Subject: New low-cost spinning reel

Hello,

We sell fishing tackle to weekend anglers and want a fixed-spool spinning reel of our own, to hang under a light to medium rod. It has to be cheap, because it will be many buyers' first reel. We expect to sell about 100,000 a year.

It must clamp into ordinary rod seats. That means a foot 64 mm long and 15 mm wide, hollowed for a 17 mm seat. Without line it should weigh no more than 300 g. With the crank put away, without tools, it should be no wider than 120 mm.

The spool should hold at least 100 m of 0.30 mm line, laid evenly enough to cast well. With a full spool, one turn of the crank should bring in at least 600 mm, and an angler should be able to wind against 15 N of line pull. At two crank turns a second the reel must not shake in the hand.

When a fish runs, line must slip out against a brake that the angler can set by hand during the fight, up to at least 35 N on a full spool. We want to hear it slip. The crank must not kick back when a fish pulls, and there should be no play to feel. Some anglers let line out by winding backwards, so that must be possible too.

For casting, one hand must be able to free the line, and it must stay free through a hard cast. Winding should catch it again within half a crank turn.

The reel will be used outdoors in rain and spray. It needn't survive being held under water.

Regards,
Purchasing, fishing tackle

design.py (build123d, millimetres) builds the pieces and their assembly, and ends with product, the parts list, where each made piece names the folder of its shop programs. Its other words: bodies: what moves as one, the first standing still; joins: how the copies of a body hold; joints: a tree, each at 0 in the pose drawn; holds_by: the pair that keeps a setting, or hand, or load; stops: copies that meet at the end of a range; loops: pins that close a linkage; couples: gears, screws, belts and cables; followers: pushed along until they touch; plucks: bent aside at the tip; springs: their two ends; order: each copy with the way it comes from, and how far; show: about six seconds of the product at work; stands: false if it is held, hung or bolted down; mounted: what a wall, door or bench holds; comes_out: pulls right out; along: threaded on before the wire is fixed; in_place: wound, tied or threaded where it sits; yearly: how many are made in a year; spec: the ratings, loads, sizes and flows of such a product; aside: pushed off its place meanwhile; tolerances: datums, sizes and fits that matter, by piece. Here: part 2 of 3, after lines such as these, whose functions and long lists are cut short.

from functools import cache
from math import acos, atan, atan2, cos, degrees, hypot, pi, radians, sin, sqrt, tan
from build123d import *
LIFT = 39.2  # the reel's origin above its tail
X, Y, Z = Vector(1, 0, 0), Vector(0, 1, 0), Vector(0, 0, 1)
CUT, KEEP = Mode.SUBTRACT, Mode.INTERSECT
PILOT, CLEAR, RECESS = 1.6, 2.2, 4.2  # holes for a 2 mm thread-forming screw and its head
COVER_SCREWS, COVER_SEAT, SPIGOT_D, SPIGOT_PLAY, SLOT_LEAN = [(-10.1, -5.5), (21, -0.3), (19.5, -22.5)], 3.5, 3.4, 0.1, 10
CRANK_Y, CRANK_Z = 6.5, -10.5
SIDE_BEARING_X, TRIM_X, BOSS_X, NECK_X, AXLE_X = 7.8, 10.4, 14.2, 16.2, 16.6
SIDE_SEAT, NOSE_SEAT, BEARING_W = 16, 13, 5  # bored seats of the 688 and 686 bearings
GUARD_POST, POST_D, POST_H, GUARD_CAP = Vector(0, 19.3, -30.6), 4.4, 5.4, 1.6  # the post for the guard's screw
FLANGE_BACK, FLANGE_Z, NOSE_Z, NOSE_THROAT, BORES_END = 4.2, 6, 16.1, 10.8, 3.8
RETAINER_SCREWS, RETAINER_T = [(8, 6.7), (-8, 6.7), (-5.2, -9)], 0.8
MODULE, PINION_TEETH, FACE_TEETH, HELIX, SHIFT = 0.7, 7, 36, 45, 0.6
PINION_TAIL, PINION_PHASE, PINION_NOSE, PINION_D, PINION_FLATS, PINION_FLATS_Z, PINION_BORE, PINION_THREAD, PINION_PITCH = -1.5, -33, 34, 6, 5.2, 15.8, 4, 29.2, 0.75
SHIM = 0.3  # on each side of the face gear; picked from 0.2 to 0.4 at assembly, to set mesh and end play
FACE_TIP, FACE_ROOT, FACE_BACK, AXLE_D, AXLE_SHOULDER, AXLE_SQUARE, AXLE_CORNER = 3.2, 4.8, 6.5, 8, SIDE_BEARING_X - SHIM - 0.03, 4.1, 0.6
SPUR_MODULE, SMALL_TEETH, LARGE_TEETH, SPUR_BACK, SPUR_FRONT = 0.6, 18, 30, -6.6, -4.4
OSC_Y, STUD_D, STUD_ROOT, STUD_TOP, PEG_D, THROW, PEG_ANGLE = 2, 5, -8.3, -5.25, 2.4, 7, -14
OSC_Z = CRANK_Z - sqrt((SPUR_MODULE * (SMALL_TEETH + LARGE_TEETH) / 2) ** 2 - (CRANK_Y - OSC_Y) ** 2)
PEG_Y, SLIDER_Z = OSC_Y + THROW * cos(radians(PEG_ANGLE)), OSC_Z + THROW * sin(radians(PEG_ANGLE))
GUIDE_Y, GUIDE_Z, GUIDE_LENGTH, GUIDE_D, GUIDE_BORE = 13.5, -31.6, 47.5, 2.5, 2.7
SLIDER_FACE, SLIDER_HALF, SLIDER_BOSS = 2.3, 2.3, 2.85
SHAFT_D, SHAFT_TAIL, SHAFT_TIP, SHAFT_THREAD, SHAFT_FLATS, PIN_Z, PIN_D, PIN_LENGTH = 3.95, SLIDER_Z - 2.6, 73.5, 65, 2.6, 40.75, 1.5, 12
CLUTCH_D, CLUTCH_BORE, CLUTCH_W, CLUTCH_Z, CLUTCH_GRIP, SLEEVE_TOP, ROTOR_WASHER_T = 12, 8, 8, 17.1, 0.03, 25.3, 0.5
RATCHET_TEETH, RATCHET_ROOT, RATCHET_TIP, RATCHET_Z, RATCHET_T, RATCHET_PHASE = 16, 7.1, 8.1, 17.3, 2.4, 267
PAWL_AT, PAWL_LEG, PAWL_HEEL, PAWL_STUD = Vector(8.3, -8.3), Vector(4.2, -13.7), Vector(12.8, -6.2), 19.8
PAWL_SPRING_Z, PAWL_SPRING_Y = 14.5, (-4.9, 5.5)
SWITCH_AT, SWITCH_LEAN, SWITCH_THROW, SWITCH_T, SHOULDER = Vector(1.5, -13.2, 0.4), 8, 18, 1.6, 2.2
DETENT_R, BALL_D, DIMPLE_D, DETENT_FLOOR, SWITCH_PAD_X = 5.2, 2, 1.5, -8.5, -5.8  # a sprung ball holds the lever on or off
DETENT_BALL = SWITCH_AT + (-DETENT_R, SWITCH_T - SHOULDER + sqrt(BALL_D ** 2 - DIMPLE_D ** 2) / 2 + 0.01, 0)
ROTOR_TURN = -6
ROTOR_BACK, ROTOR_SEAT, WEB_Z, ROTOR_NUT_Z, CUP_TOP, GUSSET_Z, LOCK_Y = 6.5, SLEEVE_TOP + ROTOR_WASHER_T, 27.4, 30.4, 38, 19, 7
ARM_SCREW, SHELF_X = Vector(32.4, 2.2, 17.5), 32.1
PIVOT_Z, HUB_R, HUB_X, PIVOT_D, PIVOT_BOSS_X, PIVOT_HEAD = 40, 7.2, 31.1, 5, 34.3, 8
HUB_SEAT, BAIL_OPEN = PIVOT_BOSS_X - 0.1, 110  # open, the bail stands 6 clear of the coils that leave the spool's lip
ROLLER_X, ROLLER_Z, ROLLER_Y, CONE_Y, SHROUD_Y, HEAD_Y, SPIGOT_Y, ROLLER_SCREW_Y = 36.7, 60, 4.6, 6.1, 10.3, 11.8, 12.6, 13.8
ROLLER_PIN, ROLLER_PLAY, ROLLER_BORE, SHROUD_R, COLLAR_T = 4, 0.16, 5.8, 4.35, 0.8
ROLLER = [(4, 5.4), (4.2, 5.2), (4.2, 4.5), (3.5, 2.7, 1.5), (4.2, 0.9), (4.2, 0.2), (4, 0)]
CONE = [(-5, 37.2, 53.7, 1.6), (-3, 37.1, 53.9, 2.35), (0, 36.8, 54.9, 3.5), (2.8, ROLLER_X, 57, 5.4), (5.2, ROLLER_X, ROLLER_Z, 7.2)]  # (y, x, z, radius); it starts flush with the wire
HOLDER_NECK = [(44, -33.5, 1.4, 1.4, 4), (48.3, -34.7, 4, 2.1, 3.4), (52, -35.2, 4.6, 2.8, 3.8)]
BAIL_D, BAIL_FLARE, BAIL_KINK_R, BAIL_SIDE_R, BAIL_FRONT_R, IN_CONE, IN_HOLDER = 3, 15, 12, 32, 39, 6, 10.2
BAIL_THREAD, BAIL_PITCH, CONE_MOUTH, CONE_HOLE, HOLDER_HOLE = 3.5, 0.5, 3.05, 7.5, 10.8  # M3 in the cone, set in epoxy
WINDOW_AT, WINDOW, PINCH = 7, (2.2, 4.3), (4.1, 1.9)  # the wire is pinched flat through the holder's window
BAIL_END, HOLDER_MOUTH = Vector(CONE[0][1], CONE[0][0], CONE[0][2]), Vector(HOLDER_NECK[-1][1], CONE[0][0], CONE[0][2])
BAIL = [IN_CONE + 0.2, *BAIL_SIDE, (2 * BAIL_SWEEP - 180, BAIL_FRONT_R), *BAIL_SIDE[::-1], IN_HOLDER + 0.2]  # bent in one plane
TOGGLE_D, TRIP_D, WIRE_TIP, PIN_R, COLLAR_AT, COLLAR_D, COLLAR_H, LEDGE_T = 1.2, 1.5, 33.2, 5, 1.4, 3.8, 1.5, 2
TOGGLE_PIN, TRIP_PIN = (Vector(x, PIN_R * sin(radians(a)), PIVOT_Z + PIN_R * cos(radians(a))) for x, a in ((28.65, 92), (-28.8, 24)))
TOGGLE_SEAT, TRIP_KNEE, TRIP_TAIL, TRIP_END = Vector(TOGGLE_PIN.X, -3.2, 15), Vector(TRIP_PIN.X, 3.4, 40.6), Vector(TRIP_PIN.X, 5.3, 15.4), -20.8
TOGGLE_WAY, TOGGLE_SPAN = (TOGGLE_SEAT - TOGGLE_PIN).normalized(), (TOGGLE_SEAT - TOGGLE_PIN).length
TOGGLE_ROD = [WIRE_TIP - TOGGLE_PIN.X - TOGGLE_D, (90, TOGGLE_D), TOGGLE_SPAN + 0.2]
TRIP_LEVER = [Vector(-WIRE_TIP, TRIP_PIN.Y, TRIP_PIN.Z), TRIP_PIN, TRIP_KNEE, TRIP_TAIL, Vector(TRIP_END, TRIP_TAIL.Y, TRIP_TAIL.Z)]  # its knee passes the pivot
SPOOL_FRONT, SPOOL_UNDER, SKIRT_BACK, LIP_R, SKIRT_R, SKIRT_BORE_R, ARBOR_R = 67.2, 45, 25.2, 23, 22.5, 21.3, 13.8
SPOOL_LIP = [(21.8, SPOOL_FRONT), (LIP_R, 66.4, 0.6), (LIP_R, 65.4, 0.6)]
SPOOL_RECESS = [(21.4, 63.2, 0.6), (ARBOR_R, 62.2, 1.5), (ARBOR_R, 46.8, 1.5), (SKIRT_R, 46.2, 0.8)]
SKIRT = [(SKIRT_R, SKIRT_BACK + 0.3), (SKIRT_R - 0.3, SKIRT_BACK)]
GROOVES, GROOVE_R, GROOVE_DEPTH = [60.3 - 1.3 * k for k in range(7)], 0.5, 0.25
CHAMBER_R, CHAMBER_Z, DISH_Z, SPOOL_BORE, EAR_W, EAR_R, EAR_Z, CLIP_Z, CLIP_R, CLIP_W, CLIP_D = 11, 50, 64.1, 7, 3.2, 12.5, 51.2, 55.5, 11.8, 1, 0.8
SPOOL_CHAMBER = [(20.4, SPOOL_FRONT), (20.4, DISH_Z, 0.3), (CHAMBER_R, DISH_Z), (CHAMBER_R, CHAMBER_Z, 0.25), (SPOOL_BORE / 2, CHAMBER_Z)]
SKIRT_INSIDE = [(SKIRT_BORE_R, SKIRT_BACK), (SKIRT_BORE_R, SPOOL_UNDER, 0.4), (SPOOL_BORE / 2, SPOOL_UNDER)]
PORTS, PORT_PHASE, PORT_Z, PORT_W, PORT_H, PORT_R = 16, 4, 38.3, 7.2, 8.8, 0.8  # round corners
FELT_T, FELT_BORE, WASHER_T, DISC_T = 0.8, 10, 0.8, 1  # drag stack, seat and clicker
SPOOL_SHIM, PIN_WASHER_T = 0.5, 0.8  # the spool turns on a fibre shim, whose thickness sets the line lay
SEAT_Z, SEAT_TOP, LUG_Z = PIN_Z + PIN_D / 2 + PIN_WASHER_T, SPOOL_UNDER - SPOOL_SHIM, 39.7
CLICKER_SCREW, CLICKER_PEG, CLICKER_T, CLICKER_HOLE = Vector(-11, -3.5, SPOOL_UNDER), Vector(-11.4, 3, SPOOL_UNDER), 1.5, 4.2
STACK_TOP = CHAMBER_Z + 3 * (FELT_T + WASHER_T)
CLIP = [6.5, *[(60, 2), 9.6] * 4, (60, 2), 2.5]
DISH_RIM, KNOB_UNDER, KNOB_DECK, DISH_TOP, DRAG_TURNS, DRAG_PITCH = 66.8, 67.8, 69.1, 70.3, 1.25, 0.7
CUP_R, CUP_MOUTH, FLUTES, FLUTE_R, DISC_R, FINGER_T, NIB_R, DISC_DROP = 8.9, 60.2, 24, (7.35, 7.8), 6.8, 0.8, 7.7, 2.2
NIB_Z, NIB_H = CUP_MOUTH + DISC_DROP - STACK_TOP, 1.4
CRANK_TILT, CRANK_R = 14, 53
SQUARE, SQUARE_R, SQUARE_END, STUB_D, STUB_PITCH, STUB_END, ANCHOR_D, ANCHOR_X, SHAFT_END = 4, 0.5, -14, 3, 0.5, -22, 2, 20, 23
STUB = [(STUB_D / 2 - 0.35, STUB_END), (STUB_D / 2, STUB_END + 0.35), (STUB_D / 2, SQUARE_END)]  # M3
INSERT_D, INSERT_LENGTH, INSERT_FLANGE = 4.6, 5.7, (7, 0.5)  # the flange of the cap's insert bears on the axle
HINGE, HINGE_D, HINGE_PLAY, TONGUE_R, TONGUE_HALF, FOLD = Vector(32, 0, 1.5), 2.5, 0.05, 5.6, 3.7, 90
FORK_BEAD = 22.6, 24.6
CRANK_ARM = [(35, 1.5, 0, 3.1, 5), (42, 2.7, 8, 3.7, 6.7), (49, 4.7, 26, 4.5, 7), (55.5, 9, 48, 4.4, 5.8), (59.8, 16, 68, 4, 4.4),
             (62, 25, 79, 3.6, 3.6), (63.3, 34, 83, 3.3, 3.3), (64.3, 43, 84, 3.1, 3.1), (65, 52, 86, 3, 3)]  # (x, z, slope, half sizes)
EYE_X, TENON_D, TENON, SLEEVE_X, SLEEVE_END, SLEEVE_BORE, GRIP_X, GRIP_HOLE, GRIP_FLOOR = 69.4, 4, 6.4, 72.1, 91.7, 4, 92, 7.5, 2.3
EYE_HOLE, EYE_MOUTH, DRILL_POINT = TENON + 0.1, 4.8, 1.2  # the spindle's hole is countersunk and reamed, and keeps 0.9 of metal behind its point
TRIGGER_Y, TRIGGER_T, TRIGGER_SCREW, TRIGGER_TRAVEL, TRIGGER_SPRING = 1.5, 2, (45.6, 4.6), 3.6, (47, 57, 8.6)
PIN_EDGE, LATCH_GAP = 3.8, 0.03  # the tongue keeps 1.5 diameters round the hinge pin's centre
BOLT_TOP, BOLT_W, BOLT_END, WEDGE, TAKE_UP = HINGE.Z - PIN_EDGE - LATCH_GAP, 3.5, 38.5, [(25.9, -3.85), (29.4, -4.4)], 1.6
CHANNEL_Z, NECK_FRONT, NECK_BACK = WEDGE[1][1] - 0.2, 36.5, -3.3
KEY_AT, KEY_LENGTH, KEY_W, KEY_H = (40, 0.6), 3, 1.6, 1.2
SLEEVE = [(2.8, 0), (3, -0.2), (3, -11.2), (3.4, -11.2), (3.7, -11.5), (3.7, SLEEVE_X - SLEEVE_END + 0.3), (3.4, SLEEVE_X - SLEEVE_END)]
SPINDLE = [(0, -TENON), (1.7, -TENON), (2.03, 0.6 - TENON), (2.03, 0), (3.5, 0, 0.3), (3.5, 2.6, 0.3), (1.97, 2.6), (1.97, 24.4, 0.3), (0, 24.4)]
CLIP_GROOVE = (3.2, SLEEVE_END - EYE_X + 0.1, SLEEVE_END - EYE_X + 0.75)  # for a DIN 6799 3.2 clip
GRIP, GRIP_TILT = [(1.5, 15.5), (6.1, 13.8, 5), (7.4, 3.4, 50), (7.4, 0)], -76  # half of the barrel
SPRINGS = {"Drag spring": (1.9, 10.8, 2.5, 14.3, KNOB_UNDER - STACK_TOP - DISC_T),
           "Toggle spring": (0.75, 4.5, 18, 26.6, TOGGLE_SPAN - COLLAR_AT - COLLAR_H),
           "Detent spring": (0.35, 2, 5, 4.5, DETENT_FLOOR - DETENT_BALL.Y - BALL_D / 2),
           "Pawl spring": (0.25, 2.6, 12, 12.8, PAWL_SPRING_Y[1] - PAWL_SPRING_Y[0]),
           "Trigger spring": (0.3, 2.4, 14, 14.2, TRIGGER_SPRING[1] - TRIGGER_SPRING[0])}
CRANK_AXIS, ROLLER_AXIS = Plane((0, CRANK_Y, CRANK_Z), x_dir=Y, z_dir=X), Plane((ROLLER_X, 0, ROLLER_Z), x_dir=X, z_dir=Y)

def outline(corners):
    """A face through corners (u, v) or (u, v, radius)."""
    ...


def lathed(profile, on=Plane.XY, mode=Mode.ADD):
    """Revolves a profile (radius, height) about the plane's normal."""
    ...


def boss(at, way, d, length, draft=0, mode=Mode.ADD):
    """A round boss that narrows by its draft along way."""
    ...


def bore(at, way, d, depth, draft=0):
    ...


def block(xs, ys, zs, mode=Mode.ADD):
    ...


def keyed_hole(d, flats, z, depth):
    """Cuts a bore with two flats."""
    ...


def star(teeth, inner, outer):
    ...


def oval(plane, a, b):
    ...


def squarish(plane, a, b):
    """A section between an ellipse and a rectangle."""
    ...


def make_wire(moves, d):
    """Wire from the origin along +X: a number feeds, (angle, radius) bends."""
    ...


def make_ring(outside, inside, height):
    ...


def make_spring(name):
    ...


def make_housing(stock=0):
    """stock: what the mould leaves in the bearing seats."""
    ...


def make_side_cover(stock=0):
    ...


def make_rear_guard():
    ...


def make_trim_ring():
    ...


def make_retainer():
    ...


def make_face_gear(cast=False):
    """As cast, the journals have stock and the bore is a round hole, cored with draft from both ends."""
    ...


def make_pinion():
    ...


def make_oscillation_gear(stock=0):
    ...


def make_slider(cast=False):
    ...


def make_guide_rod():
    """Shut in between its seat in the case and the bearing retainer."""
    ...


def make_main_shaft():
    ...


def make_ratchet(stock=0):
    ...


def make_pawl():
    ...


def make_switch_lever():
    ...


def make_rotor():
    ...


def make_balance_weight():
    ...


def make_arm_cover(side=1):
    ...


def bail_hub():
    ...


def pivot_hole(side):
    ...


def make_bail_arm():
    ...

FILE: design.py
def make_bail_holder():
    with BuildPart() as holder:
        add(bail_hub().mirror(Plane.YZ))
        loft([oval(Plane((x, y, z)), a, b) for z, x, y, a, b in HOLDER_NECK])
        lathed([(0, 0), (3.1, 0, 0.5), (3.6, 6), (4.5, 9, 4), (4.3, 12.6, 1.5), (3, 14), (2.3, 14), (2.2, HOLDER_HOLE + 1.2), (0, HOLDER_HOLE + 1.2)], Plane(HOLDER_MOUTH, x_dir=Z, z_dir=Y))
        bore(HOLDER_MOUTH, Y, BAIL_D + 0.25, HOLDER_HOLE, 0.5)
        extrude(Plane(HOLDER_MOUTH + Y * WINDOW_AT, x_dir=Y, z_dir=X) * Face.make_rect(*WINDOW), 6, both=True, taper=-1, mode=CUT)
        pivot_hole(-1)
        bore((-HUB_X, TRIP_PIN.Y, TRIP_PIN.Z), -X, TRIP_D + 0.25, WIRE_TIP - HUB_X + 0.2)
    return holder.part


def make_cone(cast=False):
    with BuildPart() as cone:
        loft([Plane((x, y, z), x_dir=X, z_dir=Y) * Face(Wire.make_circle(r)) for y, x, z, r in CONE])
        extrude(cone.faces().sort_by(Axis.Y)[-1], CONE_Y - CONE[-1][0], Y)
        lathed([(0, ROLLER_Y), (SHROUD_R, ROLLER_Y), (SHROUD_R + 0.05, 7), (0, 7)], ROLLER_AXIS, CUT)
        boss(ROLLER_AXIS.origin + Y * ROLLER_Y, Y, ROLLER_PIN, SPIGOT_Y - ROLLER_Y)
        bore(ROLLER_AXIS.origin + Y * SPIGOT_Y, -Y, PILOT if cast else 2, 6.6)  # M2
        bore(BAIL_END, Y, CONE_MOUTH, IN_CONE - BAIL_THREAD)
        bore(BAIL_END, Y, BAIL_D - BAIL_PITCH * cast, CONE_HOLE)  # M3
    return cone.part


def make_line_roller():
    with BuildPart() as roller:
        lathed([(ROLLER_BORE / 2, ROLLER[0][1]), *ROLLER, (ROLLER_BORE / 2, 0)])
    return roller.part


def make_roller_collar():
    bore_r, r, length = (ROLLER_PIN + ROLLER_PLAY) / 2, ROLLER_BORE / 2 - 0.02, COLLAR_T + ROLLER[0][1] / 2 - 0.1
    return make_turned([(bore_r, 0), (3.8, 0), (3.8, COLLAR_T), (r, COLLAR_T), (r, length), (bore_r, length)])


def make_bail():
    with BuildPart() as bail:
        add(make_wire(BAIL, BAIL_D))
        length = WINDOW[0] - 0.1
        pinch = Plane(bail.faces().sort_by(Axis.X)[0].center() + X * (IN_HOLDER - WINDOW_AT - length / 2), x_dir=Z, z_dir=X)
        bore(pinch.origin, X, BAIL_D + 1, length)
        with BuildSketch(pinch):
            SlotOverall(*PINCH)
        extrude(amount=length)
    return bail.part


def make_toggle_rod():
    return make_wire(TOGGLE_ROD, TOGGLE_D)


def make_toggle_collar():
    return make_ring(COLLAR_D, TOGGLE_D, COLLAR_H)


def make_trip_lever():
    with BuildPart() as lever:
        with BuildLine() as path:
            FilletPolyline(*TRIP_LEVER, radius=TRIP_D)
        with BuildSketch(Plane(TRIP_LEVER[0], z_dir=X)):
            Circle(TRIP_D / 2)
        sweep(path=path.line)
    return lever.part


# Spool and drag

def port(k):
    """Corners of a port in the skirt (across, along); they point up and down in turn."""
    way = (-1) ** k
    return [(way * u, way * (v + PORT_R), PORT_R) for u, v in ((PORT_W / 2, -PORT_H / 2), (0, PORT_H / 2), (-PORT_W / 2, -PORT_H / 2))]


def make_spool():
    with BuildPart() as spool:
        lathed([*SPOOL_LIP, *SPOOL_RECESS, *SKIRT, *SKIRT_INSIDE, *SPOOL_CHAMBER[::-1]])
        with Locations(*[Z * z for z in GROOVES]):
            Torus(ARBOR_R - GROOVE_DEPTH + GROOVE_R, GROOVE_R, mode=CUT)
        for k in range(PORTS):
            extrude(Rot(0, 0, PORT_PHASE + 360 * k / PORTS) * (Plane((0, -20.5, PORT_Z), x_dir=X, z_dir=-Y) * outline(port(k))), 3, mode=CUT)
        bore(Z * (CLIP_Z - CLIP_W / 2), Z, 2 * CLIP_R, CLIP_W)
        with BuildSketch(Plane.XY.offset(EAR_Z)):
            SlotOverall(2 * EAR_R, EAR_W, rotation=90)
        extrude(amount=14, mode=CUT)
        for at in (CLICKER_SCREW, CLICKER_PEG):  # M2, and a plain hole
            bore(at, Z, 2, CLICKER_HOLE)
    return spool.part


def make_spool_seat():
    with BuildPart() as seat:
        extrude(Plane.XY.offset(SEAT_Z) * star(16, 6.5, 7.3).rotate(Axis.Z, 180 / 16), SEAT_TOP - SEAT_Z)  # click teeth
        boss(Z * SEAT_TOP, Z, SPOOL_BORE - 0.16, CHAMBER_Z - 0.3 - SEAT_TOP)
        bore(Z * SEAT_Z, Z, SHAFT_D - 0.06, 8)
        with BuildSketch(Plane.XY.offset(LUG_Z)):  # lugs over the ends of the cross pin, round the washer that bears on it
            SlotOverall(PIN_LENGTH + 3.6, 4.4)
            Circle(4.7, mode=CUT)
            Rectangle(PIN_LENGTH + 0.4, PIN_D + 0.1, mode=CUT)
        extrude(amount=SEAT_Z - LUG_Z)
    return seat.part


def make_clicker():
    with BuildPart() as clicker:
        with BuildSketch(Plane.XY.offset(SPOOL_UNDER)):
            add(outline([(-13.2, -3.5), (-9.8, -3.5), (-9.8, 8.9, 1), (-0.7, 8.9), (0, 6.5, 0.2), (1.2, 9.8), (-13.2, 9.8, 2)]))
            with Locations((CLICKER_SCREW.X, CLICKER_SCREW.Y)):
                Circle(2.7)
                Circle(CLEAR / 2, mode=CUT)
        extrude(amount=-CLICKER_T)
        boss(CLICKER_PEG, Z, 1.85, 2)
    return clicker.part


def make_felt_washer():
    return make_ring(2 * CHAMBER_R - 0.5, FELT_BORE, FELT_T)

def make_keyed_washer():
    with BuildPart() as washer:
        boss((0, 0, 0), Z, 2 * CHAMBER_R - 0.6, WASHER_T)
        keyed_hole(SHAFT_D + 0.15, SHAFT_FLATS + 0.1, 0, WASHER_T)
    return washer.part


def make_eared_washer():
    with BuildPart() as washer:
        with BuildSketch():
            Circle(CHAMBER_R - 0.2)
            SlotOverall(2 * EAR_R - 0.4, EAR_W - 0.2, rotation=90)
            Circle(3, mode=CUT)
        extrude(amount=WASHER_T)
    return washer.part


def make_drag_clip():
    return make_wire(CLIP, CLIP_D)


def finger_band(height):
    return Solid.extrude_taper(Face.make_rect(20, 2.7), Z * height, 0.6)


def make_thrust_disc():
    top, inner = NIB_Z + NIB_H, DISC_R - FINGER_T
    with BuildPart() as disc:
        lathed([(inner - 0.1, DISC_T), (DISC_R, DISC_T), (DISC_R + 0.1, top), (inner + 0.1, top)])
        add(finger_band(top), mode=KEEP)
        with BuildSketch(Plane.XY.offset(NIB_Z)):
            with PolarLocations(0, 2):
                add(outline([(DISC_R - 0.3, -1.2), (NIB_R + 0.1, 0, 0.3), (DISC_R - 0.3, 1.2)]))
        extrude(amount=NIB_H)
        boss((0, 0, 0), Z, 2 * DISC_R, DISC_T)
        boss(Z * DISC_T, Z, 6.6, KNOB_UNDER - DRAG_TURNS * DRAG_PITCH - STACK_TOP - DISC_T, 0.6)  # the knob meets this stem at full drag
        keyed_hole(SHAFT_D + 0.15, SHAFT_FLATS + 0.1, 0, 3)
        bore(Z * 3, Z, SHAFT_D + 0.25, 10, -0.6)
    return disc.part


def make_knob_ring():
    r, back = DISC_R + 0.3, CUP_MOUTH - 1.2
    return make_turned([(r, back), (CUP_R + 1.05, back), (CUP_R + 1.05, CUP_MOUTH + 1.6), (CUP_R + 0.05, CUP_MOUTH + 1.6), (CUP_R + 0.03, CUP_MOUTH), (r, CUP_MOUTH)])


def grip_bar(long, top, wide, radius):
    """The bar across the drag knob, from the deck up."""
    with BuildPart() as bar:
        extrude(Plane.XZ * outline([(-long, KNOB_DECK), (long, KNOB_DECK), (long - 1.2, top - 1.3, radius), (0, top + 0.2, 30), (1.2 - long, top - 1.3, radius)]), 7, both=True)
        extrude(Plane.YZ * outline([(-wide, KNOB_DECK), (wide, KNOB_DECK), (wide - 0.5, 79), (0.5 - wide, 79)]), 15, both=True, mode=KEEP)
    return bar.part


def make_drag_knob():
    with BuildPart() as knob:
        boss(Z * KNOB_DECK, Z, 10.4, 9, 1.5)
        add(grip_bar(12.1, 76.7, 7, 4.4), mode=KEEP)
        add(grip_bar(12.1, 76.7, 4.7, 4.4))
        lathed([(2.2, KNOB_DECK), (16, KNOB_DECK), (16, KNOB_UNDER), (CUP_R + 0.1, KNOB_UNDER), (CUP_R, CUP_MOUTH), (2.2, CUP_MOUTH)])
        extrude(Plane.XY.offset(KNOB_UNDER) * star(FLUTES, *FLUTE_R), CUP_MOUTH - KNOB_UNDER, taper=-0.6, mode=CUT)
        with BuildSketch(Plane.XY.offset(KNOB_DECK)):  # pockets for the M4 nut and for even walls
            RegularPolygon(3.6, 6, major_radius=False)
            with Locations((7.9, 0), (-7.9, 0)):
                Rectangle(4.8, 6)
        extrude(amount=9, taper=-0.6, mode=CUT)
    return knob.part


def bar_window():
    return grip_bar(12.2, 76.8, 5.4, 4.4)


def make_knob_trim():
    with BuildPart() as trim:
        lathed([(0, KNOB_DECK), (16.3, KNOB_DECK), (18.2, DISH_RIM), (20, DISH_RIM), (20, 67.6), (17.3, DISH_TOP, 0.6), (0, DISH_TOP)])
        add(grip_bar(13.7, 78, 5.3, 5.6))
        add(bar_window(), mode=CUT)
        lathed([(2.2, KNOB_DECK + 3.4), (3.2, KNOB_DECK + 3.4), (3.3, 77.3), (2.1, 77.3)])  # shuts the nut in
    return trim.part


# Crank

def make_crank_shaft():
    with BuildPart() as shaft:
        with BuildSketch(Plane.YZ.offset(SQUARE_END)):
            RectangleRounded(SQUARE, SQUARE, SQUARE_R)
        extrude(amount=SHAFT_END - SQUARE_END)
        lathed([(0, STUB_END), *STUB, (0, SQUARE_END)], Plane.YZ)
        bore((ANCHOR_X, 0, -3), Z, ANCHOR_D, 6)  # the fork's zinc runs through this hole
    return shaft.part


def make_crank_cap():
    with BuildPart() as cap:
        r = INSERT_D / 2 - 0.04
        lathed([(r, 0), (6.1, 0), (5.9, 6.9, 1), (0, 7.5), (0, 6), (r, 6)])
        with BuildSketch(Plane.XY.offset(1.2)):
            with PolarLocations(6.6, 10):
                Circle(1.1)
        extrude(amount=7, taper=-1, mode=CUT)
    return cap.part


def fork_slot():
    """The room for the arm's tongue; a ramp in its floor leads the bolt home."""
    with BuildPart() as slot:
        with BuildSketch(Plane.XY.offset(HINGE.Z - TONGUE_R - LATCH_GAP)):
            with Locations((HINGE.X - TONGUE_R - 0.05, 0)):
                Rectangle(15, 2 * TONGUE_HALF + 0.1, align=(Align.MIN, Align.CENTER))
        extrude(amount=14, taper=-0.7)
        block((WEDGE[0][0] + 1, BOLT_END + 2), (-0.1, TONGUE_HALF + 0.05), (CHANNEL_Z, BOLT_TOP))
        extrude(Plane.XZ * outline([*WEDGE, (HINGE.X - 1.5, CHANNEL_Z), (WEDGE[0][0], CHANNEL_Z)]), 5, both=True, mode=CUT)
        extrude(Plane.XZ * outline([(26.4, 6.2), (26.4, 9), (24.9, 9)]), TONGUE_HALF, both=True)  # bevel on which the folded arm rests
    return slot.part


def bolt_pocket():
    (tip, z), heel = WEDGE
    floor = tip - TAKE_UP, z + TAKE_UP * (z - heel[1]) / (heel[0] - tip)
    return Solid.extrude(Plane.XZ.offset(0.1) * outline([floor, heel, (heel[0], BOLT_TOP + 0.4), (floor[0], BOLT_TOP + 0.3)]), Y * (TONGUE_HALF + 0.15))


def fork_block(start, end, grow=0):
    wide, top = 6.1 + grow, 7.9 + grow
    with BuildPart() as part:
        extrude(Plane.YZ.offset(start - 1) * outline([(wide + 0.3, 0), (wide, top, 1.8), (-wide, top, 1.8), (-wide - 0.3, 0), (-wide, -wide, 4), (wide, -wide, 4)]), 18)
        extrude(Plane.XZ * outline([(start, 0), (start + 0.3, -9), (end - 0.3, -9), (end, 0), (end - 0.3, 9), (start + 0.3, 9)]), 8, both=True, mode=KEEP)
    return part.part


def make_hinge_fork(cast=False):
    with BuildPart() as fork:
        add([fork_block(23.2, 38.5), fork_block(*FORK_BEAD, grow=0.4)])
        lathed([(0, AXLE_X), (2.9, AXLE_X), (5.9, AXLE_X + 0.15, 0.5), (5.9, 24), (0, 24)], Plane((0, 0, 0), x_dir=Z, z_dir=X))
        add([fork_slot(), bolt_pocket()], mode=CUT)
        add(make_crank_shaft(), mode=CUT)
        if not cast:
            bore(HINGE - Y * 7, Y, HINGE_D, 14)
    return fork.part


def make_crank_arm(cast=False):
    (screw_x, screw_z), (_, seat_x, spring_z), back, end = TRIGGER_SCREW, TRIGGER_SPRING, BOLT_END + TRIGGER_TRAVEL + 0.3, 50.3 + TRIGGER_TRAVEL
    front = NECK_FRONT - TAKE_UP - 0.2
    with BuildPart() as arm:
        with BuildSketch(Plane.XZ):
            with Locations((HINGE.X, HINGE.Z)):
                Circle(TONGUE_R - 0.25)
                Rectangle(7, 2 * TONGUE_R, align=(Align.MIN, Align.CENTER))
        extrude(amount=TONGUE_HALF - 0.05, both=True, taper=1.5)
        loft([squarish(Plane((x, 0, z), x_dir=Y, z_dir=X.rotate(Axis.Y, -slope)), wide, deep) for x, z, slope, wide, deep in CRANK_ARM])
        extrude(Plane.XZ * outline([(49.4, 9), (58, 9), (59.5, 19), (49.4, 17.2, 1.2)]), 2.6, both=True, taper=3)  # thumb guard
        lathed([(0, 60.8), (2.8, 61), (4.5, 62.6, 2), (4.5, 67.5, 4), (3.6, EYE_X), (0, EYE_X)], Plane((0, 0, CRANK_R), x_dir=Y, z_dir=X))
        with BuildSketch(Plane.XZ.offset(-TRIGGER_Y)):  # trigger recess and a coring groove
            add(outline([(front, -3.5), (back, -3.5), (back + 5.2, 1.7), (end, 1.7, 0.5), (end, spring_z - 1.35), (seat_x, spring_z - 1.35), (seat_x, spring_z + 1.35),
                         (end, spring_z + 1.35), (end, 20), (39.2, 20), (39.2, 7.3), (37.6, 5.7), (front, BOLT_TOP)]))
            SlotCenterPoint((60.7, 20), (62.2, 26), 2.6)
        extrude(amount=-4, mode=CUT)
        extrude(Plane.XZ * outline([(24, -6), (back, -6), (back, -3.5), (back - 1, BOLT_TOP + LATCH_GAP), (24, BOLT_TOP + LATCH_GAP)]), 5, Y, mode=CUT)  # rebate for the bolt
        with BuildSketch(Plane.XZ.offset(-TRIGGER_Y)):  # groove for the key
            with Locations((KEY_AT[0] + (TRIGGER_TRAVEL - TAKE_UP) / 2, KEY_AT[1])):
                SlotOverall(KEY_LENGTH + TRIGGER_TRAVEL + TAKE_UP + 0.6, KEY_W + 0.2)
        extrude(amount=KEY_H + 0.1, mode=CUT)
        eye, r = Plane((EYE_X, 0, CRANK_R), z_dir=-X), TENON_D / 2
        if cast:
            bore(eye.origin, -X, TENON_D - 0.4, EYE_HOLE, 3)
        else:
            lathed([(0, 0), (EYE_MOUTH / 2, 0), (r, EYE_MOUTH / 2 - r), (r, EYE_HOLE), (0, EYE_HOLE + DRILL_POINT)], eye, CUT)
            bore(HINGE - Y * 5, Y, HINGE_D + HINGE_PLAY, 10)
            bore((screw_x, TRIGGER_Y, screw_z), -Y, PILOT + 0.1, 4.5)
    return arm.part


def make_trigger():
    (screw_x, screw_z), (seat_x, _, spring_z), half = TRIGGER_SCREW, TRIGGER_SPRING, TRIGGER_T / 2
    with BuildPart() as trigger:
        with BuildSketch(Plane.XZ):
            add(outline([(NECK_FRONT, BOLT_TOP), (BOLT_END, NECK_BACK), (BOLT_END + 5.2, 1.9), (50, 1.9, 0.6), (50, spring_z - 1.4), (seat_x, spring_z - 1.4), (seat_x, spring_z + 1.4),
                         (50, spring_z + 1.4), (50, 15.6), (41.6, 15.6), (41, 7.2), (39.4, 5.6)]))
            with Locations((screw_x - (TRIGGER_TRAVEL - TAKE_UP) / 2, screw_z)):
                SlotCenterToCenter(TRIGGER_TRAVEL + TAKE_UP - 0.2, 3.2, mode=CUT)
        extrude(amount=half, both=True)
        extrude(Plane.XZ.offset(-half) * outline([*WEDGE, (BOLT_END, WEDGE[1][1]), (BOLT_END, NECK_BACK), (BOLT_END - 1, BOLT_TOP), (WEDGE[0][0], BOLT_TOP, 0.5)]), BOLT_W, -Y)
        with BuildSketch(Plane.XZ.offset(half)):
            with Locations(KEY_AT):
                SlotOverall(KEY_LENGTH, KEY_W)
        extrude(amount=KEY_H)
        boss((seat_x, 0, spring_z), X, 1.4, 5.5)  # guides the spring
        lip = Plane.XZ * outline([(41.2, 12, 0.5), (43.8, 12, 0.5), (43.8, 18.4, 0.9), (41.2, 18.4, 0.9)])
        extrude(lip, 4.6, taper=1.5)
        extrude(lip, -half - 0.1)
    return trigger.part


def make_knob_spindle():
    d, start, end = CLIP_GROOVE
    with BuildPart() as spindle:
        lathed(SPINDLE)
        lathed([(d / 2, start), (3, start), (3, end), (d / 2, end)], mode=CUT)
    return spindle.part


def make_knob_sleeve():
    with BuildPart() as sleeve:
        lathed([(SLEEVE_BORE / 2, 0), *SLEEVE, (SLEEVE_BORE / 2, SLEEVE[-1][1])])
    return sleeve.part


def make_crank_knob():
    with BuildPart() as knob:
        lathed([(0, GRIP[0][1]), *GRIP, (0, 0)])
        mirror(about=Plane.XY)
        bore(X * GRIP_FLOOR, -X, GRIP_HOLE, 13)
    return knob.part


# Bought parts

def make_screw(d, length, head, height, shoulder=0, pointed=True):
    """A pan-head screw with a cross recess; the origin is under the head."""
    tip = [(0.1 * d, -length), (d / 2, 0.8 * d - length)] if pointed else [(d / 2 - 0.24, -length), (d / 2, 0.24 - length)]
    neck = [(d / 2, -shoulder), (1.5, -shoulder), (1.5, 0)] if shoulder else [(d / 2, 0)]
    with BuildPart() as screw:
        lathed([(0, -length), *tip, *neck, (head / 2, 0), (head / 2, height * 0.55), (head * 0.33, height), (0, height)])
        with BuildSketch(Plane.XY.offset(height)):
            Rectangle(head * 0.55, head * 0.13)
            Rectangle(head * 0.13, head * 0.55)
        extrude(amount=-height * 0.55, mode=CUT)
    return screw.part


def make_turned(profile):
    with BuildPart() as part:
        lathed(profile)
    return part.part


def make_dowel(d, length):
    return make_turned([(0, 0), (0.4 * d, 0), (d / 2, d / 10), (d / 2, length - d / 10), (0.4 * d, length), (0, length)])


def make_outer_ring(outside, inner_ring):
    shield, race = inner_ring / 2 + 0.1, outside / 2 - 1.1
    return make_turned([(shield, 0.3), (race, 0.3), (race, 0), (outside / 2, 0), (outside / 2, BEARING_W), (race, BEARING_W), (race, BEARING_W - 0.3), (shield, BEARING_W - 0.3)])


def make_nut(d, flats, height):
    with BuildPart() as nut:
        with BuildSketch():
            RegularPolygon(flats / 2, 6, major_radius=False)
            Circle(d / 2, mode=CUT)
        extrude(amount=height)
    return nut.part


def make_clutch_sleeve():
    start = FLANGE_Z + 2 * BEARING_W
    with BuildPart() as sleeve:
        boss(Z * start, Z, CLUTCH_BORE, SLEEVE_TOP - start)
        keyed_hole(PINION_D + 0.04, PINION_FLATS + 0.06, start, 10)
    return sleeve.part


def make_cap_insert():
    (d, t), r = INSERT_FLANGE, INSERT_D / 2
    return make_turned([(STUB_D / 2, 0), (d / 2, 0), (d / 2, t), (r, t), (r, INSERT_LENGTH), (STUB_D / 2, INSERT_LENGTH)])


def make_e_clip():
    with BuildPart() as clip:
        add(Solid.make_cylinder(3.5, 0.6))
        bore((0, 0, 0), Z, CLIP_GROOVE[0], 1)
        block((0, 4), (-1.35, 1.35), (0, 1), CUT)
    return clip.part


reel = Pos(0, 0, LIFT)
rotor = reel * Rot(0, 0, ROTOR_TURN)
crank = reel * Pos(0, CRANK_Y, CRANK_Z) * Rot(CRANK_TILT, 0, 0)
TRIGGER_MID = TRIGGER_Y + SHOULDER / 2


def on(at, way=Z, x_dir=None, frame=reel):
    """The place at a point of the reel or the crank, with the piece's Z along way."""
    return frame * Plane(at, x_dir=x_dir, z_dir=way).location


def spot(*at, frame=reel):
    return list((frame * Pos(*at)).position)


def heading(way, frame):
    return Plane(frame).from_local_coords(way) - frame.position


if __name__ == "__main__":
    short_screw, long_screw = (make_screw(2, length, 3.8, 1.66) for length in (6, 8))
    shoulder_screw = make_screw(2, SHOULDER + 4, 4.6, 1.2, SHOULDER, pointed=False)
    pivot_screw, roller_collar = make_screw(2.5, 8, PIVOT_HEAD, 1.2), make_roller_collar()
    side_bearing, nose_bearing = (make_outer_ring(SIDE_SEAT, 10.6), make_ring(10.6, AXLE_D, BEARING_W)), (make_outer_ring(NOSE_SEAT, 8.2), make_ring(8.2, PINION_D, BEARING_W))
    trim_ring, felt, keyed_washer = make_trim_ring(), make_felt_washer(), make_keyed_washer()
    side_seats = [on(CRANK_AXIS.origin + X * SIDE_BEARING_X * side, X * side) for side in (-1, 1)]
    nose_seats = [on(Z * z) for z in (FLANGE_Z, FLANGE_Z + BEARING_W)]
    layer = FELT_T + WASHER_T
    assembly = Compound(children=[
        reel * make_housing(),  # Housing-1
        reel * make_side_cover(),  # Side cover-1
        *[on((COVER_SEAT, y, z), X) * long_screw for y, z in COVER_SCREWS],  # Cover screw
        reel * make_rear_guard(),  # Rear guard-1
        on(GUARD_POST - Z * GUARD_CAP, -Z) * short_screw,  # Guard screw-1
        *[on(CRANK_AXIS.origin, X * side) * trim_ring for side in (-1, 1)],  # Trim ring
        *[seat * side_bearing[0] for seat in side_seats],  # Side bearing outer ring
        *[seat * side_bearing[1] for seat in side_seats],  # Side bearing inner ring
        *[seat * nose_bearing[0] for seat in nose_seats],  # Pinion bearing outer ring
        *[seat * nose_bearing[1] for seat in nose_seats],  # Pinion bearing inner ring
        on(Z * NOSE_Z) * make_retainer(),  # Bearing retainer-1
        *[on((*at, NOSE_Z + RETAINER_T)) * short_screw for at in RETAINER_SCREWS],  # Retainer screw
        on((0, 0, 0), X, Y, crank) * make_face_gear(),  # Face gear-1
        *[seat * Pos(0, 0, -SHIM) * make_ring(10, AXLE_D + 0.1, SHIM) for seat in side_seats],  # Shim
        rotor * make_pinion(),  # Pinion-1
        on((0, OSC_Y, OSC_Z), X, Y) * make_oscillation_gear(),  # Oscillation gear-1
        on((STUD_TOP, OSC_Y, OSC_Z), X) * make_screw(2, 4, 6.5, 0.8),  # Gear screw-1
        on(Z * SLIDER_Z) * make_slider(),  # Slider-1
        on((SLIDER_BOSS - 0.03, 0, SLIDER_Z), X) * make_turned([(0, -4), (1, -4), (1, -1.24), (2.24, 0), (0, 0)]),  # Slider screw, thread lock-1
        on((0, GUIDE_Y, GUIDE_Z)) * make_guide_rod(),  # Guide rod-1
        reel * make_main_shaft(),  # Main shaft-1
        rotor * make_clutch_sleeve(),  # Clutch sleeve-1
        on(Z * CLUTCH_Z) * make_ring(CLUTCH_D, CLUTCH_BORE + 0.06, CLUTCH_W),  # Clutch cup-1
        reel * make_ratchet(),  # Ratchet-1
        reel * make_pawl(),  # Pawl-1
        on((PAWL_HEEL.X, PAWL_SPRING_Y[0], PAWL_SPRING_Z), Y) * make_spring("Pawl spring"),  # Pawl spring-1
        on(PAWL_AT + Z * PAWL_STUD) * make_ring(5, 2.2, 0.3),  # Pawl washer-1
        on(PAWL_AT + Z * (PAWL_STUD + 0.3)) * long_screw,  # Pawl screw-1
        on(DETENT_BALL + Y * BALL_D / 2, Y) * make_spring("Detent spring"),  # Detent spring-1
        on(DETENT_BALL) * Sphere(BALL_D / 2),  # Detent ball-1
        on(SWITCH_AT, -Y) * make_ring(7, 3.2, SHOULDER - SWITCH_T),  # Wave washer-1

        on(SWITCH_AT - Y * (SHOULDER - SWITCH_T), -Y, X) * make_switch_lever(),  # Switch lever-1
        on(SWITCH_AT - Y * SHOULDER, -Y) * shoulder_screw,  # Shoulder screw-1
        on(Z * SLEEVE_TOP) * make_ring(12, PINION_D + 0.1, ROTOR_WASHER_T),  # Rotor washer-1
        rotor * make_rotor(),  # Rotor-1
        rotor * make_balance_weight(),  # Balance weight-1
        on(Z * ROTOR_NUT_Z, frame=rotor) * make_nut(PINION_D, 10, 3),  # Rotor nut-1
        on((0, LOCK_Y, ROTOR_NUT_Z), frame=rotor) * make_screw(2, 4, 3.8, 1.66),  # Lock screw-1
        rotor * make_arm_cover(1),  # Roller side cover-1
        rotor * make_arm_cover(-1),  # Holder side cover-1
        *[on((ARM_SCREW.X * side, ARM_SCREW.Y, ARM_SCREW.Z), X * side, frame=rotor) * short_screw for side in (1, -1)],  # Arm cover screw
        rotor * make_bail_arm(),  # Bail arm-1
        rotor * make_bail_holder(),  # Bail holder-1
        *[on((PIVOT_BOSS_X * side, 0, PIVOT_Z), X * side, frame=rotor) * pivot_screw for side in (1, -1)],  # Pivot screw
        on(BAIL_END + Y * IN_CONE, Z, -Y, rotor) * make_bail(),  # Bail-1
        rotor * make_cone(),  # Cone-1
        on((ROLLER_X, ROLLER_Y + 0.1 + COLLAR_T, ROLLER_Z), Y, frame=rotor) * make_line_roller(),  # Line roller-1
        *[on((ROLLER_X, y, ROLLER_Z), way, frame=rotor) * roller_collar for y, way in ((ROLLER_Y + 0.1, Y), (HEAD_Y - 0.1, -Y))],  # Roller collar
        on((ROLLER_X, ROLLER_SCREW_Y, ROLLER_Z), Y, frame=rotor) * make_screw(2, 6, 4, 1.6, pointed=False),  # Roller screw, thread lock-1
        on((WIRE_TIP, TOGGLE_PIN.Y, TOGGLE_PIN.Z), TOGGLE_WAY.cross(X), -X, rotor) * make_toggle_rod(),  # Toggle rod-1
        on(TOGGLE_PIN + TOGGLE_WAY * COLLAR_AT, TOGGLE_WAY, frame=rotor) * make_toggle_collar(),  # Toggle collar-1
        on(TOGGLE_SEAT, -TOGGLE_WAY, frame=rotor) * make_spring("Toggle spring"),  # Toggle spring-1
        rotor * make_trip_lever(),  # Trip lever-1
        on((-PIN_LENGTH / 2, 0, PIN_Z), X) * make_dowel(PIN_D, PIN_LENGTH),  # Cross pin-1
        on(Z * (SEAT_Z - PIN_WASHER_T)) * make_ring(9, 4.3, PIN_WASHER_T),  # Pin washer-1
        reel * make_spool_seat(),  # Spool seat-1
        on(Z * SEAT_TOP) * make_ring(12, SPOOL_BORE, SPOOL_SHIM),  # Spool shim-1
        reel * make_spool(),  # Spool-1
        reel * make_clicker(),  # Clicker-1
        on(CLICKER_SCREW - Z * CLICKER_T, -Z) * make_screw(2, 4, 4, 1.6, pointed=False),  # Clicker screw, thread lock-1
        *[on(Z * (CHAMBER_Z + k * layer)) * felt for k in range(3)],  # Felt washer
        *[on(Z * (CHAMBER_Z + FELT_T + k * layer)) * keyed_washer for k in (0, 2)],  # Keyed washer
        on(Z * (CHAMBER_Z + FELT_T + layer)) * make_eared_washer(),  # Eared washer-1
        on(Z * CLIP_Z) * Rot(0, 0, 15) * Pos(CLIP[2] / 2 - CLIP[0], -2 - CLIP[2] * sqrt(3) / 2) * make_drag_clip(),  # Drag clip-1
        on(Z * STACK_TOP) * make_thrust_disc(),  # Thrust disc-1
        on(Z * (STACK_TOP + DISC_T)) * make_spring("Drag spring"),  # Drag spring-1
        reel * make_drag_knob(),  # Drag knob-1
        reel * make_knob_ring(),  # Knob ring-1
        on(Z * KNOB_DECK) * make_nut(4, 7, 3.2),  # Drag nut-1
        reel * make_knob_trim(),  # Knob trim-1
        crank * make_crank_shaft(),  # Crank shaft-1
        on(-X * (AXLE_X + INSERT_FLANGE[1]), -X, frame=crank) * make_crank_cap(),  # Crank cap-1
        on(-X * AXLE_X, -X, frame=crank) * make_cap_insert(),  # Cap insert-1
        crank * make_hinge_fork(),  # Hinge fork-1
        on(HINGE - Y * 6, Y, frame=crank) * make_dowel(HINGE_D, 12),  # Hinge pin-1
        crank * make_crank_arm(),  # Crank arm-1
        crank * Pos(0, TRIGGER_MID, 0) * make_trigger(),  # Trigger-1
        on((TRIGGER_SPRING[0], TRIGGER_MID + 0.2, TRIGGER_SPRING[2]), X, frame=crank) * make_spring("Trigger spring"),  # Trigger spring-1
        on((TRIGGER_SCREW[0], TRIGGER_Y + SHOULDER, TRIGGER_SCREW[1]), Y, frame=crank) * shoulder_screw,  # Shoulder screw-2
        on((EYE_X, 0, CRANK_R), X, frame=crank) * make_knob_spindle(),  # Knob spindle-1
        on((SLEEVE_X, 0, CRANK_R), -X, frame=crank) * make_knob_sleeve(),  # Knob sleeve-1
        on((EYE_X + CLIP_GROOVE[1], 0, CRANK_R), X, Z, crank) * make_e_clip(),  # Knob clip-1
        crank * Pos(GRIP_X, 0, CRANK_R) * Rot(GRIP_TILT - CRANK_TILT, 0, 0) * make_crank_knob(),  # Crank knob-1
    ])

CHAMPAGNE, GOLD = "#c9c3a2 paint", "gold"  # gold is dyed anodising on aluminium and lacquered brass plate on ABS
NYLON, ACETAL, ALUMINIUM, BRASS = "PA6-GF30", "acetal (POM)", "aluminium 6061-T6", "brass C360"
STAINLESS, HARD_STAINLESS = "stainless steel 304", "stainless steel 420"  # 304 wire is hard drawn; 420 is hardened
MADE = {
    (NYLON, CHAMPAGNE): ["Housing", "Side cover", "Rotor", "Bail arm", "Bail holder", "Switch lever"],
    ("ABS", GOLD): ["Rear guard", "Trim ring", "Roller side cover", "Holder side cover", "Knob trim", "Crank cap"],
    ("ABS", CHAMPAGNE): ["Drag knob"],
    ("ABS", "black plastic"): ["Knob ring"],
    (ACETAL, "white plastic"): ["Spool seat", "Clicker", "Thrust disc", "Roller collar"],
    ("zinc", "zinc"): ["Face gear", "Oscillation gear", "Slider", "Ratchet", "Pawl", "Balance weight"],
    ("zinc", "chrome"): ["Cone", "Hinge fork", "Trigger"],
    ("aluminium A380", CHAMPAGNE): ["Crank arm"],
    (ALUMINIUM, "aluminium"): ["Spool"],
    (ALUMINIUM, GOLD): ["Bail"],
    (BRASS, "brass"): ["Pinion"],
    ("brass C260", "brass"): ["Toggle collar"],
    (BRASS, "chrome"): ["Line roller", "Knob sleeve"],
    (HARD_STAINLESS, "stainless steel"): ["Main shaft", "Crank shaft", "Guide rod"],
    (STAINLESS, "stainless steel"): ["Bearing retainer", "Keyed washer", "Eared washer", "Toggle rod", "Trip lever", "Drag clip", "Knob spindle", *SPRINGS],
    ("felt", "felt"): ["Felt washer"],
    ("mahogany", "mahogany"): ["Crank knob"],
}
BOUGHT = {
    "BEARING 688": ["Side bearing outer ring", "Side bearing inner ring"],
    "BEARING 686": ["Pinion bearing outer ring", "Pinion bearing inner ring"],
    "one-way roller clutch 8 x 12 x 8, knurled cup, with inner sleeve for 6 mm with flats, 1.8 N m": ["Clutch cup", "Clutch sleeve"],
    "TAPPING 2x4": ["Lock screw"],
    "TAPPING 2x6": ["Retainer screw", "Arm cover screw", "Guard screw"],
    "TAPPING 2x8": ["Cover screw", "Pawl screw"],
    "thread-forming wafer-head screw 2.5 x 8, head 8 x 1.2, stainless": ["Pivot screw"],
    "thread-forming wafer-head screw 2 x 4, head 6.5 x 0.8, stainless": ["Gear screw"],
    # Clicker screw, Roller screw and Slider screw come with a nylon patch on the thread, and go in dry
    "ISO7045 M2x4 with nylon patch": ["Clicker screw, thread lock"],
    "ISO7045 M2x6 with nylon patch": ["Roller screw, thread lock"],
    "ISO10642 M2x4 with nylon patch": ["Slider screw, thread lock"],
    "thread-forming shoulder screw M2 x 4, shoulder 3 x 2.2, stainless": ["Shoulder screw"],
    "ISO4035 M6x0.75": ["Rotor nut"],
    "ISO4032 M4": ["Drag nut"],
    "ISO7089 M2": ["Pawl washer"],
    "ISO7089 M4": ["Pin washer"],
    "BALL 2": ["Detent ball"],
    "shim washer 6 x 12 x 0.5, stainless": ["Rotor washer"],
    "light wave spring 3.2 x 7 x 0.15, free height 1.2, 30 N at 0.6": ["Wave washer"],
    "shim washer 8 x 10 x 0.3, stainless": ["Shim"],
    "DIN6799 3.2": ["Knob clip"],
    "grooved pin ISO 8745 2.5 x 12, stainless": ["Hinge pin"],
    "spring pin ISO 8752 1.5 x 12, stainless": ["Cross pin"],
}
pieces = {name: {"folder": name.lower().replace(" ", "_"), "material": material, "finish": finish} for (material, finish), names in MADE.items() for name in names}
pieces |= {name: {"bought": part, "material": STAINLESS, "finish": "stainless steel"} for part, names in BOUGHT.items() for name in names}
for name in (*BOUGHT["BEARING 688"], *BOUGHT["BEARING 686"], "Clutch cup", "Clutch sleeve", "Detent ball", "Cross pin"):
    pieces[name]["material"] = HARD_STAINLESS
for name in ("Wave washer", "Knob clip"):
    pieces[name]["material"] = "stainless spring steel 301"
pieces["Spool"]["inside"] = GOLD  # the spool is dyed gold all over and its bands are cut bright again
pieces["Bail"]["set"] = True
pieces["Cap insert"] = {"bought": "flanged heat-set insert M3 x 5.7, knurl 4.6, flange 7 x 0.5", "material": BRASS, "finish": "brass"}
pieces["Spool shim"] = {"bought": "fibre washer 7 x 12 x 0.5", "material": "phenolic laminate", "finish": "#7a3b22 plastic"}
for name, male, d, pitch, start, end in [
    ("Pinion", True, PINION_D, PINION_PITCH, Z * PINION_THREAD, Z * PINION_NOSE),
    ("Main shaft", True, 4, DRAG_PITCH, Z * SHAFT_THREAD, Z * SHAFT_TIP),
    ("Crank shaft", True, STUB_D, STUB_PITCH, X * STUB_END, X * SQUARE_END),
    ("Shoulder screw", True, 2, -0.4, -Z * SHOULDER, -Z * (SHOULDER + 4)),
    ("Pivot screw", True, 2.5, -1.1, Z * 0, -Z * 8),
    ("Gear screw", True, 2, -0.9, Z * 0, -Z * 4),
    ("Cap insert", False, STUB_D, STUB_PITCH, Z * 0, Z * INSERT_LENGTH),
    ("Bail", True, BAIL_D, BAIL_PITCH, X * 0, X * BAIL_THREAD),
    ("Cone", False, BAIL_D, BAIL_PITCH, BAIL_END + Y * (IN_CONE - BAIL_THREAD), BAIL_END + Y * CONE_HOLE),
]:
    pieces[name]["threads"] = [{"male": male, "d": d, "pitch": pitch, "from": start, "to": end}]
for name in ("Clicker", "Drag clip"):
    pieces[name]["flexible"] = True


def copies(name, count):
    return [f"{name}-{k + 1}" for k in range(count)]


def put(names, way, travel=20):
    return {"put": names.split(", ") if isinstance(names, str) else names, "from": list(way), "travel": travel}


def hinge(name, base, at, axis, **more):
    return {"name": name, "type": "hinge", "on": base, "moves": name, "at": at, "axis": list(axis), **more}


ARM_WAY, ROLLER_WAY, DRAG_LIFT = heading(X, rotor), heading(Y, rotor), SHAFT_TIP + 0.2 - KNOB_DECK
product = {
    "name": "Spinning fishing reel, size 3000",
    "yearly": 100000,
    "pieces": pieces,
    "bodies": {
        "frame": ["Housing-1"],
        "crank": ["Face gear-1", *copies("Side bearing inner ring", 2), *copies("Shim", 2), "Crank shaft-1", "Hinge fork-1", "Hinge pin-1", "Crank cap-1", "Cap insert-1"],
        "fold": ["Crank arm-1", "Knob spindle-1", "Knob clip-1", "Shoulder screw-2", "Trigger spring-1"],
        "trigger": ["Trigger-1"],
        "grip": ["Crank knob-1", "Knob sleeve-1"],
        "rotor": ["Rotor-1", "Pinion-1", *copies("Pinion bearing inner ring", 2), "Clutch sleeve-1", "Rotor washer-1", "Rotor nut-1", "Lock screw-1", "Roller side cover-1", "Holder side cover-1",
                  *copies("Arm cover screw", 2), *copies("Pivot screw", 2), "Balance weight-1", "Toggle spring-1"],
        "bail": ["Bail arm-1", "Bail holder-1", "Bail-1", "Cone-1", "Roller screw, thread lock-1"],
        "roller": ["Line roller-1", *copies("Roller collar", 2)],
        "toggle": ["Toggle rod-1", "Toggle collar-1"],
        "trip": ["Trip lever-1"],
        "oscillation": ["Oscillation gear-1"],
        "stroke": ["Main shaft-1", "Slider-1", "Slider screw, thread lock-1", "Cross pin-1", "Pin washer-1", "Spool seat-1", "Spool shim-1", *copies("Keyed washer", 2)],
        # The felts are loose and slip on either face; the washers slide along the shaft's flats as the felts give
        "spool": ["Spool-1", "Clicker-1", "Clicker screw, thread lock-1", *copies("Felt washer", 3), "Eared washer-1", "Drag clip-1"],
        "drag": ["Drag knob-1", "Drag nut-1", "Knob trim-1", "Knob ring-1", "Drag spring-1"],
        "disc": ["Thrust disc-1"],
        "ratchet": ["Ratchet-1", "Clutch cup-1"],
        "detent": ["Detent ball-1"],
        "pawl": ["Pawl-1"],
        "switch": ["Switch lever-1"],
    },
    "joins": [
        ["Trim ring-1", "Housing-1", "glue"], ["Trim ring-2", "Side cover-1", "glue"],
        ["Bail-1", "Cone-1", "glue"], ["Bail-1", "Bail holder-1", "stake"], ["Toggle collar-1", "Toggle rod-1", "crimp"],
        ["Knob trim-1", "Drag knob-1", "glue"], ["Knob ring-1", "Drag knob-1", "glue"], ["Hinge fork-1", "Crank shaft-1", "overmould"],
        ["Cross pin-1", "Main shaft-1", "press"], ["Spool seat-1", "Main shaft-1", "press"], ["Clutch cup-1", "Ratchet-1", "press"],
        ["Cap insert-1", "Crank cap-1", "press"],  # the knurled insert is melted in
        ["Hinge pin-1", "Hinge fork-1", "press"], ["Knob spindle-1", "Crank arm-1", "press"], ["Knob sleeve-1", "Crank knob-1", "glue"],  # their grooves and knurls are drawn smooth
    ],
    "joints": [
        hinge("crank", "frame", spot(0, CRANK_Y, CRANK_Z), X),
        hinge("rotor", "frame", spot(0, 0, FLANGE_Z + BEARING_W), Z),
        hinge("oscillation", "frame", spot(SPUR_FRONT - 1, OSC_Y, OSC_Z), X),
        {"name": "stroke", "type": "slide", "on": "frame", "moves": "stroke", "at": spot(0, 0, FLANGE_Z), "axis": Z, "range": [OSC_Z - THROW - SLIDER_Z, OSC_Z + THROW - SLIDER_Z]},
        hinge("spool", "stroke", spot(0, 0, CHAMBER_Z - 3), Z, holds_by=["Felt washer-3", "Keyed washer-2"]),
        {"name": "drag", "type": "screw", "on": "stroke", "moves": "drag", "at": spot(0, 0, KNOB_DECK), "axis": Z, "pitch": DRAG_PITCH, "range": [-360 * DRAG_TURNS, 360 * DRAG_LIFT / DRAG_PITCH],
         "comes_out": True, "holds_by": ["Drag spring-1", "Drag knob-1"]},
        {"name": "disc", "type": "slide", "on": "stroke", "moves": "disc", "at": spot(0, 0, CUP_MOUTH), "axis": Z, "range": [0, SHAFT_TIP - STACK_TOP], "comes_out": True},
        hinge("bail", "rotor", spot(PIVOT_BOSS_X - 1.5, 0, PIVOT_Z, frame=rotor), -ARM_WAY, range=[0, BAIL_OPEN]),
        hinge("roller", "bail", spot(ROLLER_X, HEAD_Y - 3, ROLLER_Z, frame=rotor), ROLLER_WAY),
        hinge("toggle", "bail", spot(HUB_X + 1, TOGGLE_PIN.Y, TOGGLE_PIN.Z, frame=rotor), ARM_WAY),
        hinge("trip", "bail", spot(-HUB_X - 1, TRIP_PIN.Y, TRIP_PIN.Z, frame=rotor), ARM_WAY),
        hinge("ratchet", "frame", spot(0, 0, CLUTCH_Z + CLUTCH_W / 2), -Z),  # it stands still in winding, while the clutch runs free
        hinge("pawl", "frame", spot(PAWL_AT.X, PAWL_AT.Y, RATCHET_Z + 1), Z, range=[0, 16]),
        hinge("switch", "frame", spot(*SWITCH_AT - Y), Y, range=[0, SWITCH_THROW], holds_by=["Detent ball-1", "Switch lever-1"]),
        {"name": "detent", "type": "slide", "on": "frame", "moves": "detent", "at": spot(*DETENT_BALL), "axis": Y, "range": [0, 0.5]},
        {"name": "trigger", "type": "slide", "on": "fold", "moves": "trigger", "at": spot(45, TRIGGER_MID, TRIGGER_SCREW[1], frame=crank), "axis": X, "range": [0, TRIGGER_TRAVEL]},
        # The arm folds where the knob clears the rotor; the bolt holds it open only, and folded it lies loose
        hinge("fold", "crank", spot(*HINGE, frame=crank), heading(-Y, crank), range=[0, FOLD], after={"crank": 70, "trigger": TRIGGER_TRAVEL}, holds_by=["Trigger-1", "Hinge fork-1"]),
        hinge("grip", "fold", spot(SLEEVE_X + 10, 0, CRANK_R, frame=crank), X),
    ],
    "stops": [
        *[{"joint": "bail", "at": at, "between": ["Bail arm-1", "Rotor-1"]} for at in (0, BAIL_OPEN)],
        {"joint": "bail", "at": 0, "between": ["Bail holder-1", "Rotor-1"]},
        *[{"joint": "switch", "at": at, "between": ["Switch lever-1", "Housing-1"]} for at in (0, SWITCH_THROW)],
        *[{"joint": "trigger", "at": at, "between": ["Trigger-1", stop]} for at, stop in ((0, "Hinge fork-1"), (TRIGGER_TRAVEL, "Shoulder screw-2"))],
        *[{"joint": "fold", "at": at, "between": ["Crank arm-1", "Hinge fork-1"]} for at in (0, FOLD)],
        {"joint": "drag", "at": -360 * DRAG_TURNS, "between": ["Drag knob-1", "Thrust disc-1"]},
    ],
    "loops": [
        {"between": ["stroke", "oscillation"], "type": "slot", "at": spot(SPUR_FRONT + 1, PEG_Y, SLIDER_Z), "axis": X, "along": Y},
        {"between": ["toggle", "rotor"], "type": "slot", "at": spot(*TOGGLE_SEAT + TOGGLE_WAY * LEDGE_T / 2, frame=rotor), "axis": ARM_WAY, "along": heading(TOGGLE_WAY, rotor)},
        {"between": ["rotor", "trip"], "type": "slot", "at": spot(-26, TRIP_TAIL.Y, TRIP_TAIL.Z, frame=rotor), "axis": ARM_WAY, "along": Z},
    ],
    "couples": [
        {"follows": "rotor", "drive": "crank", "ratio": -FACE_TEETH / PINION_TEETH, "between": ["Pinion-1", "Face gear-1"]},
        {"follows": "oscillation", "drive": "crank", "ratio": -SMALL_TEETH / LARGE_TEETH, "between": ["Oscillation gear-1", "Face gear-1"]},
    ],
    "followers": [{"joint": "pawl", "between": ["Pawl-1", "Ratchet-1", "Switch lever-1"], "toward": -1},
                  {"joint": "detent", "between": ["Detent ball-1", "Switch lever-1"], "toward": -1},
                  {"joint": "disc", "between": ["Thrust disc-1", "Keyed washer-2", "Knob ring-1"], "toward": -1}],
    "plucks": [["Clicker-1", "Spool seat-1"], ["Thrust disc-1", "Drag knob-1"]],
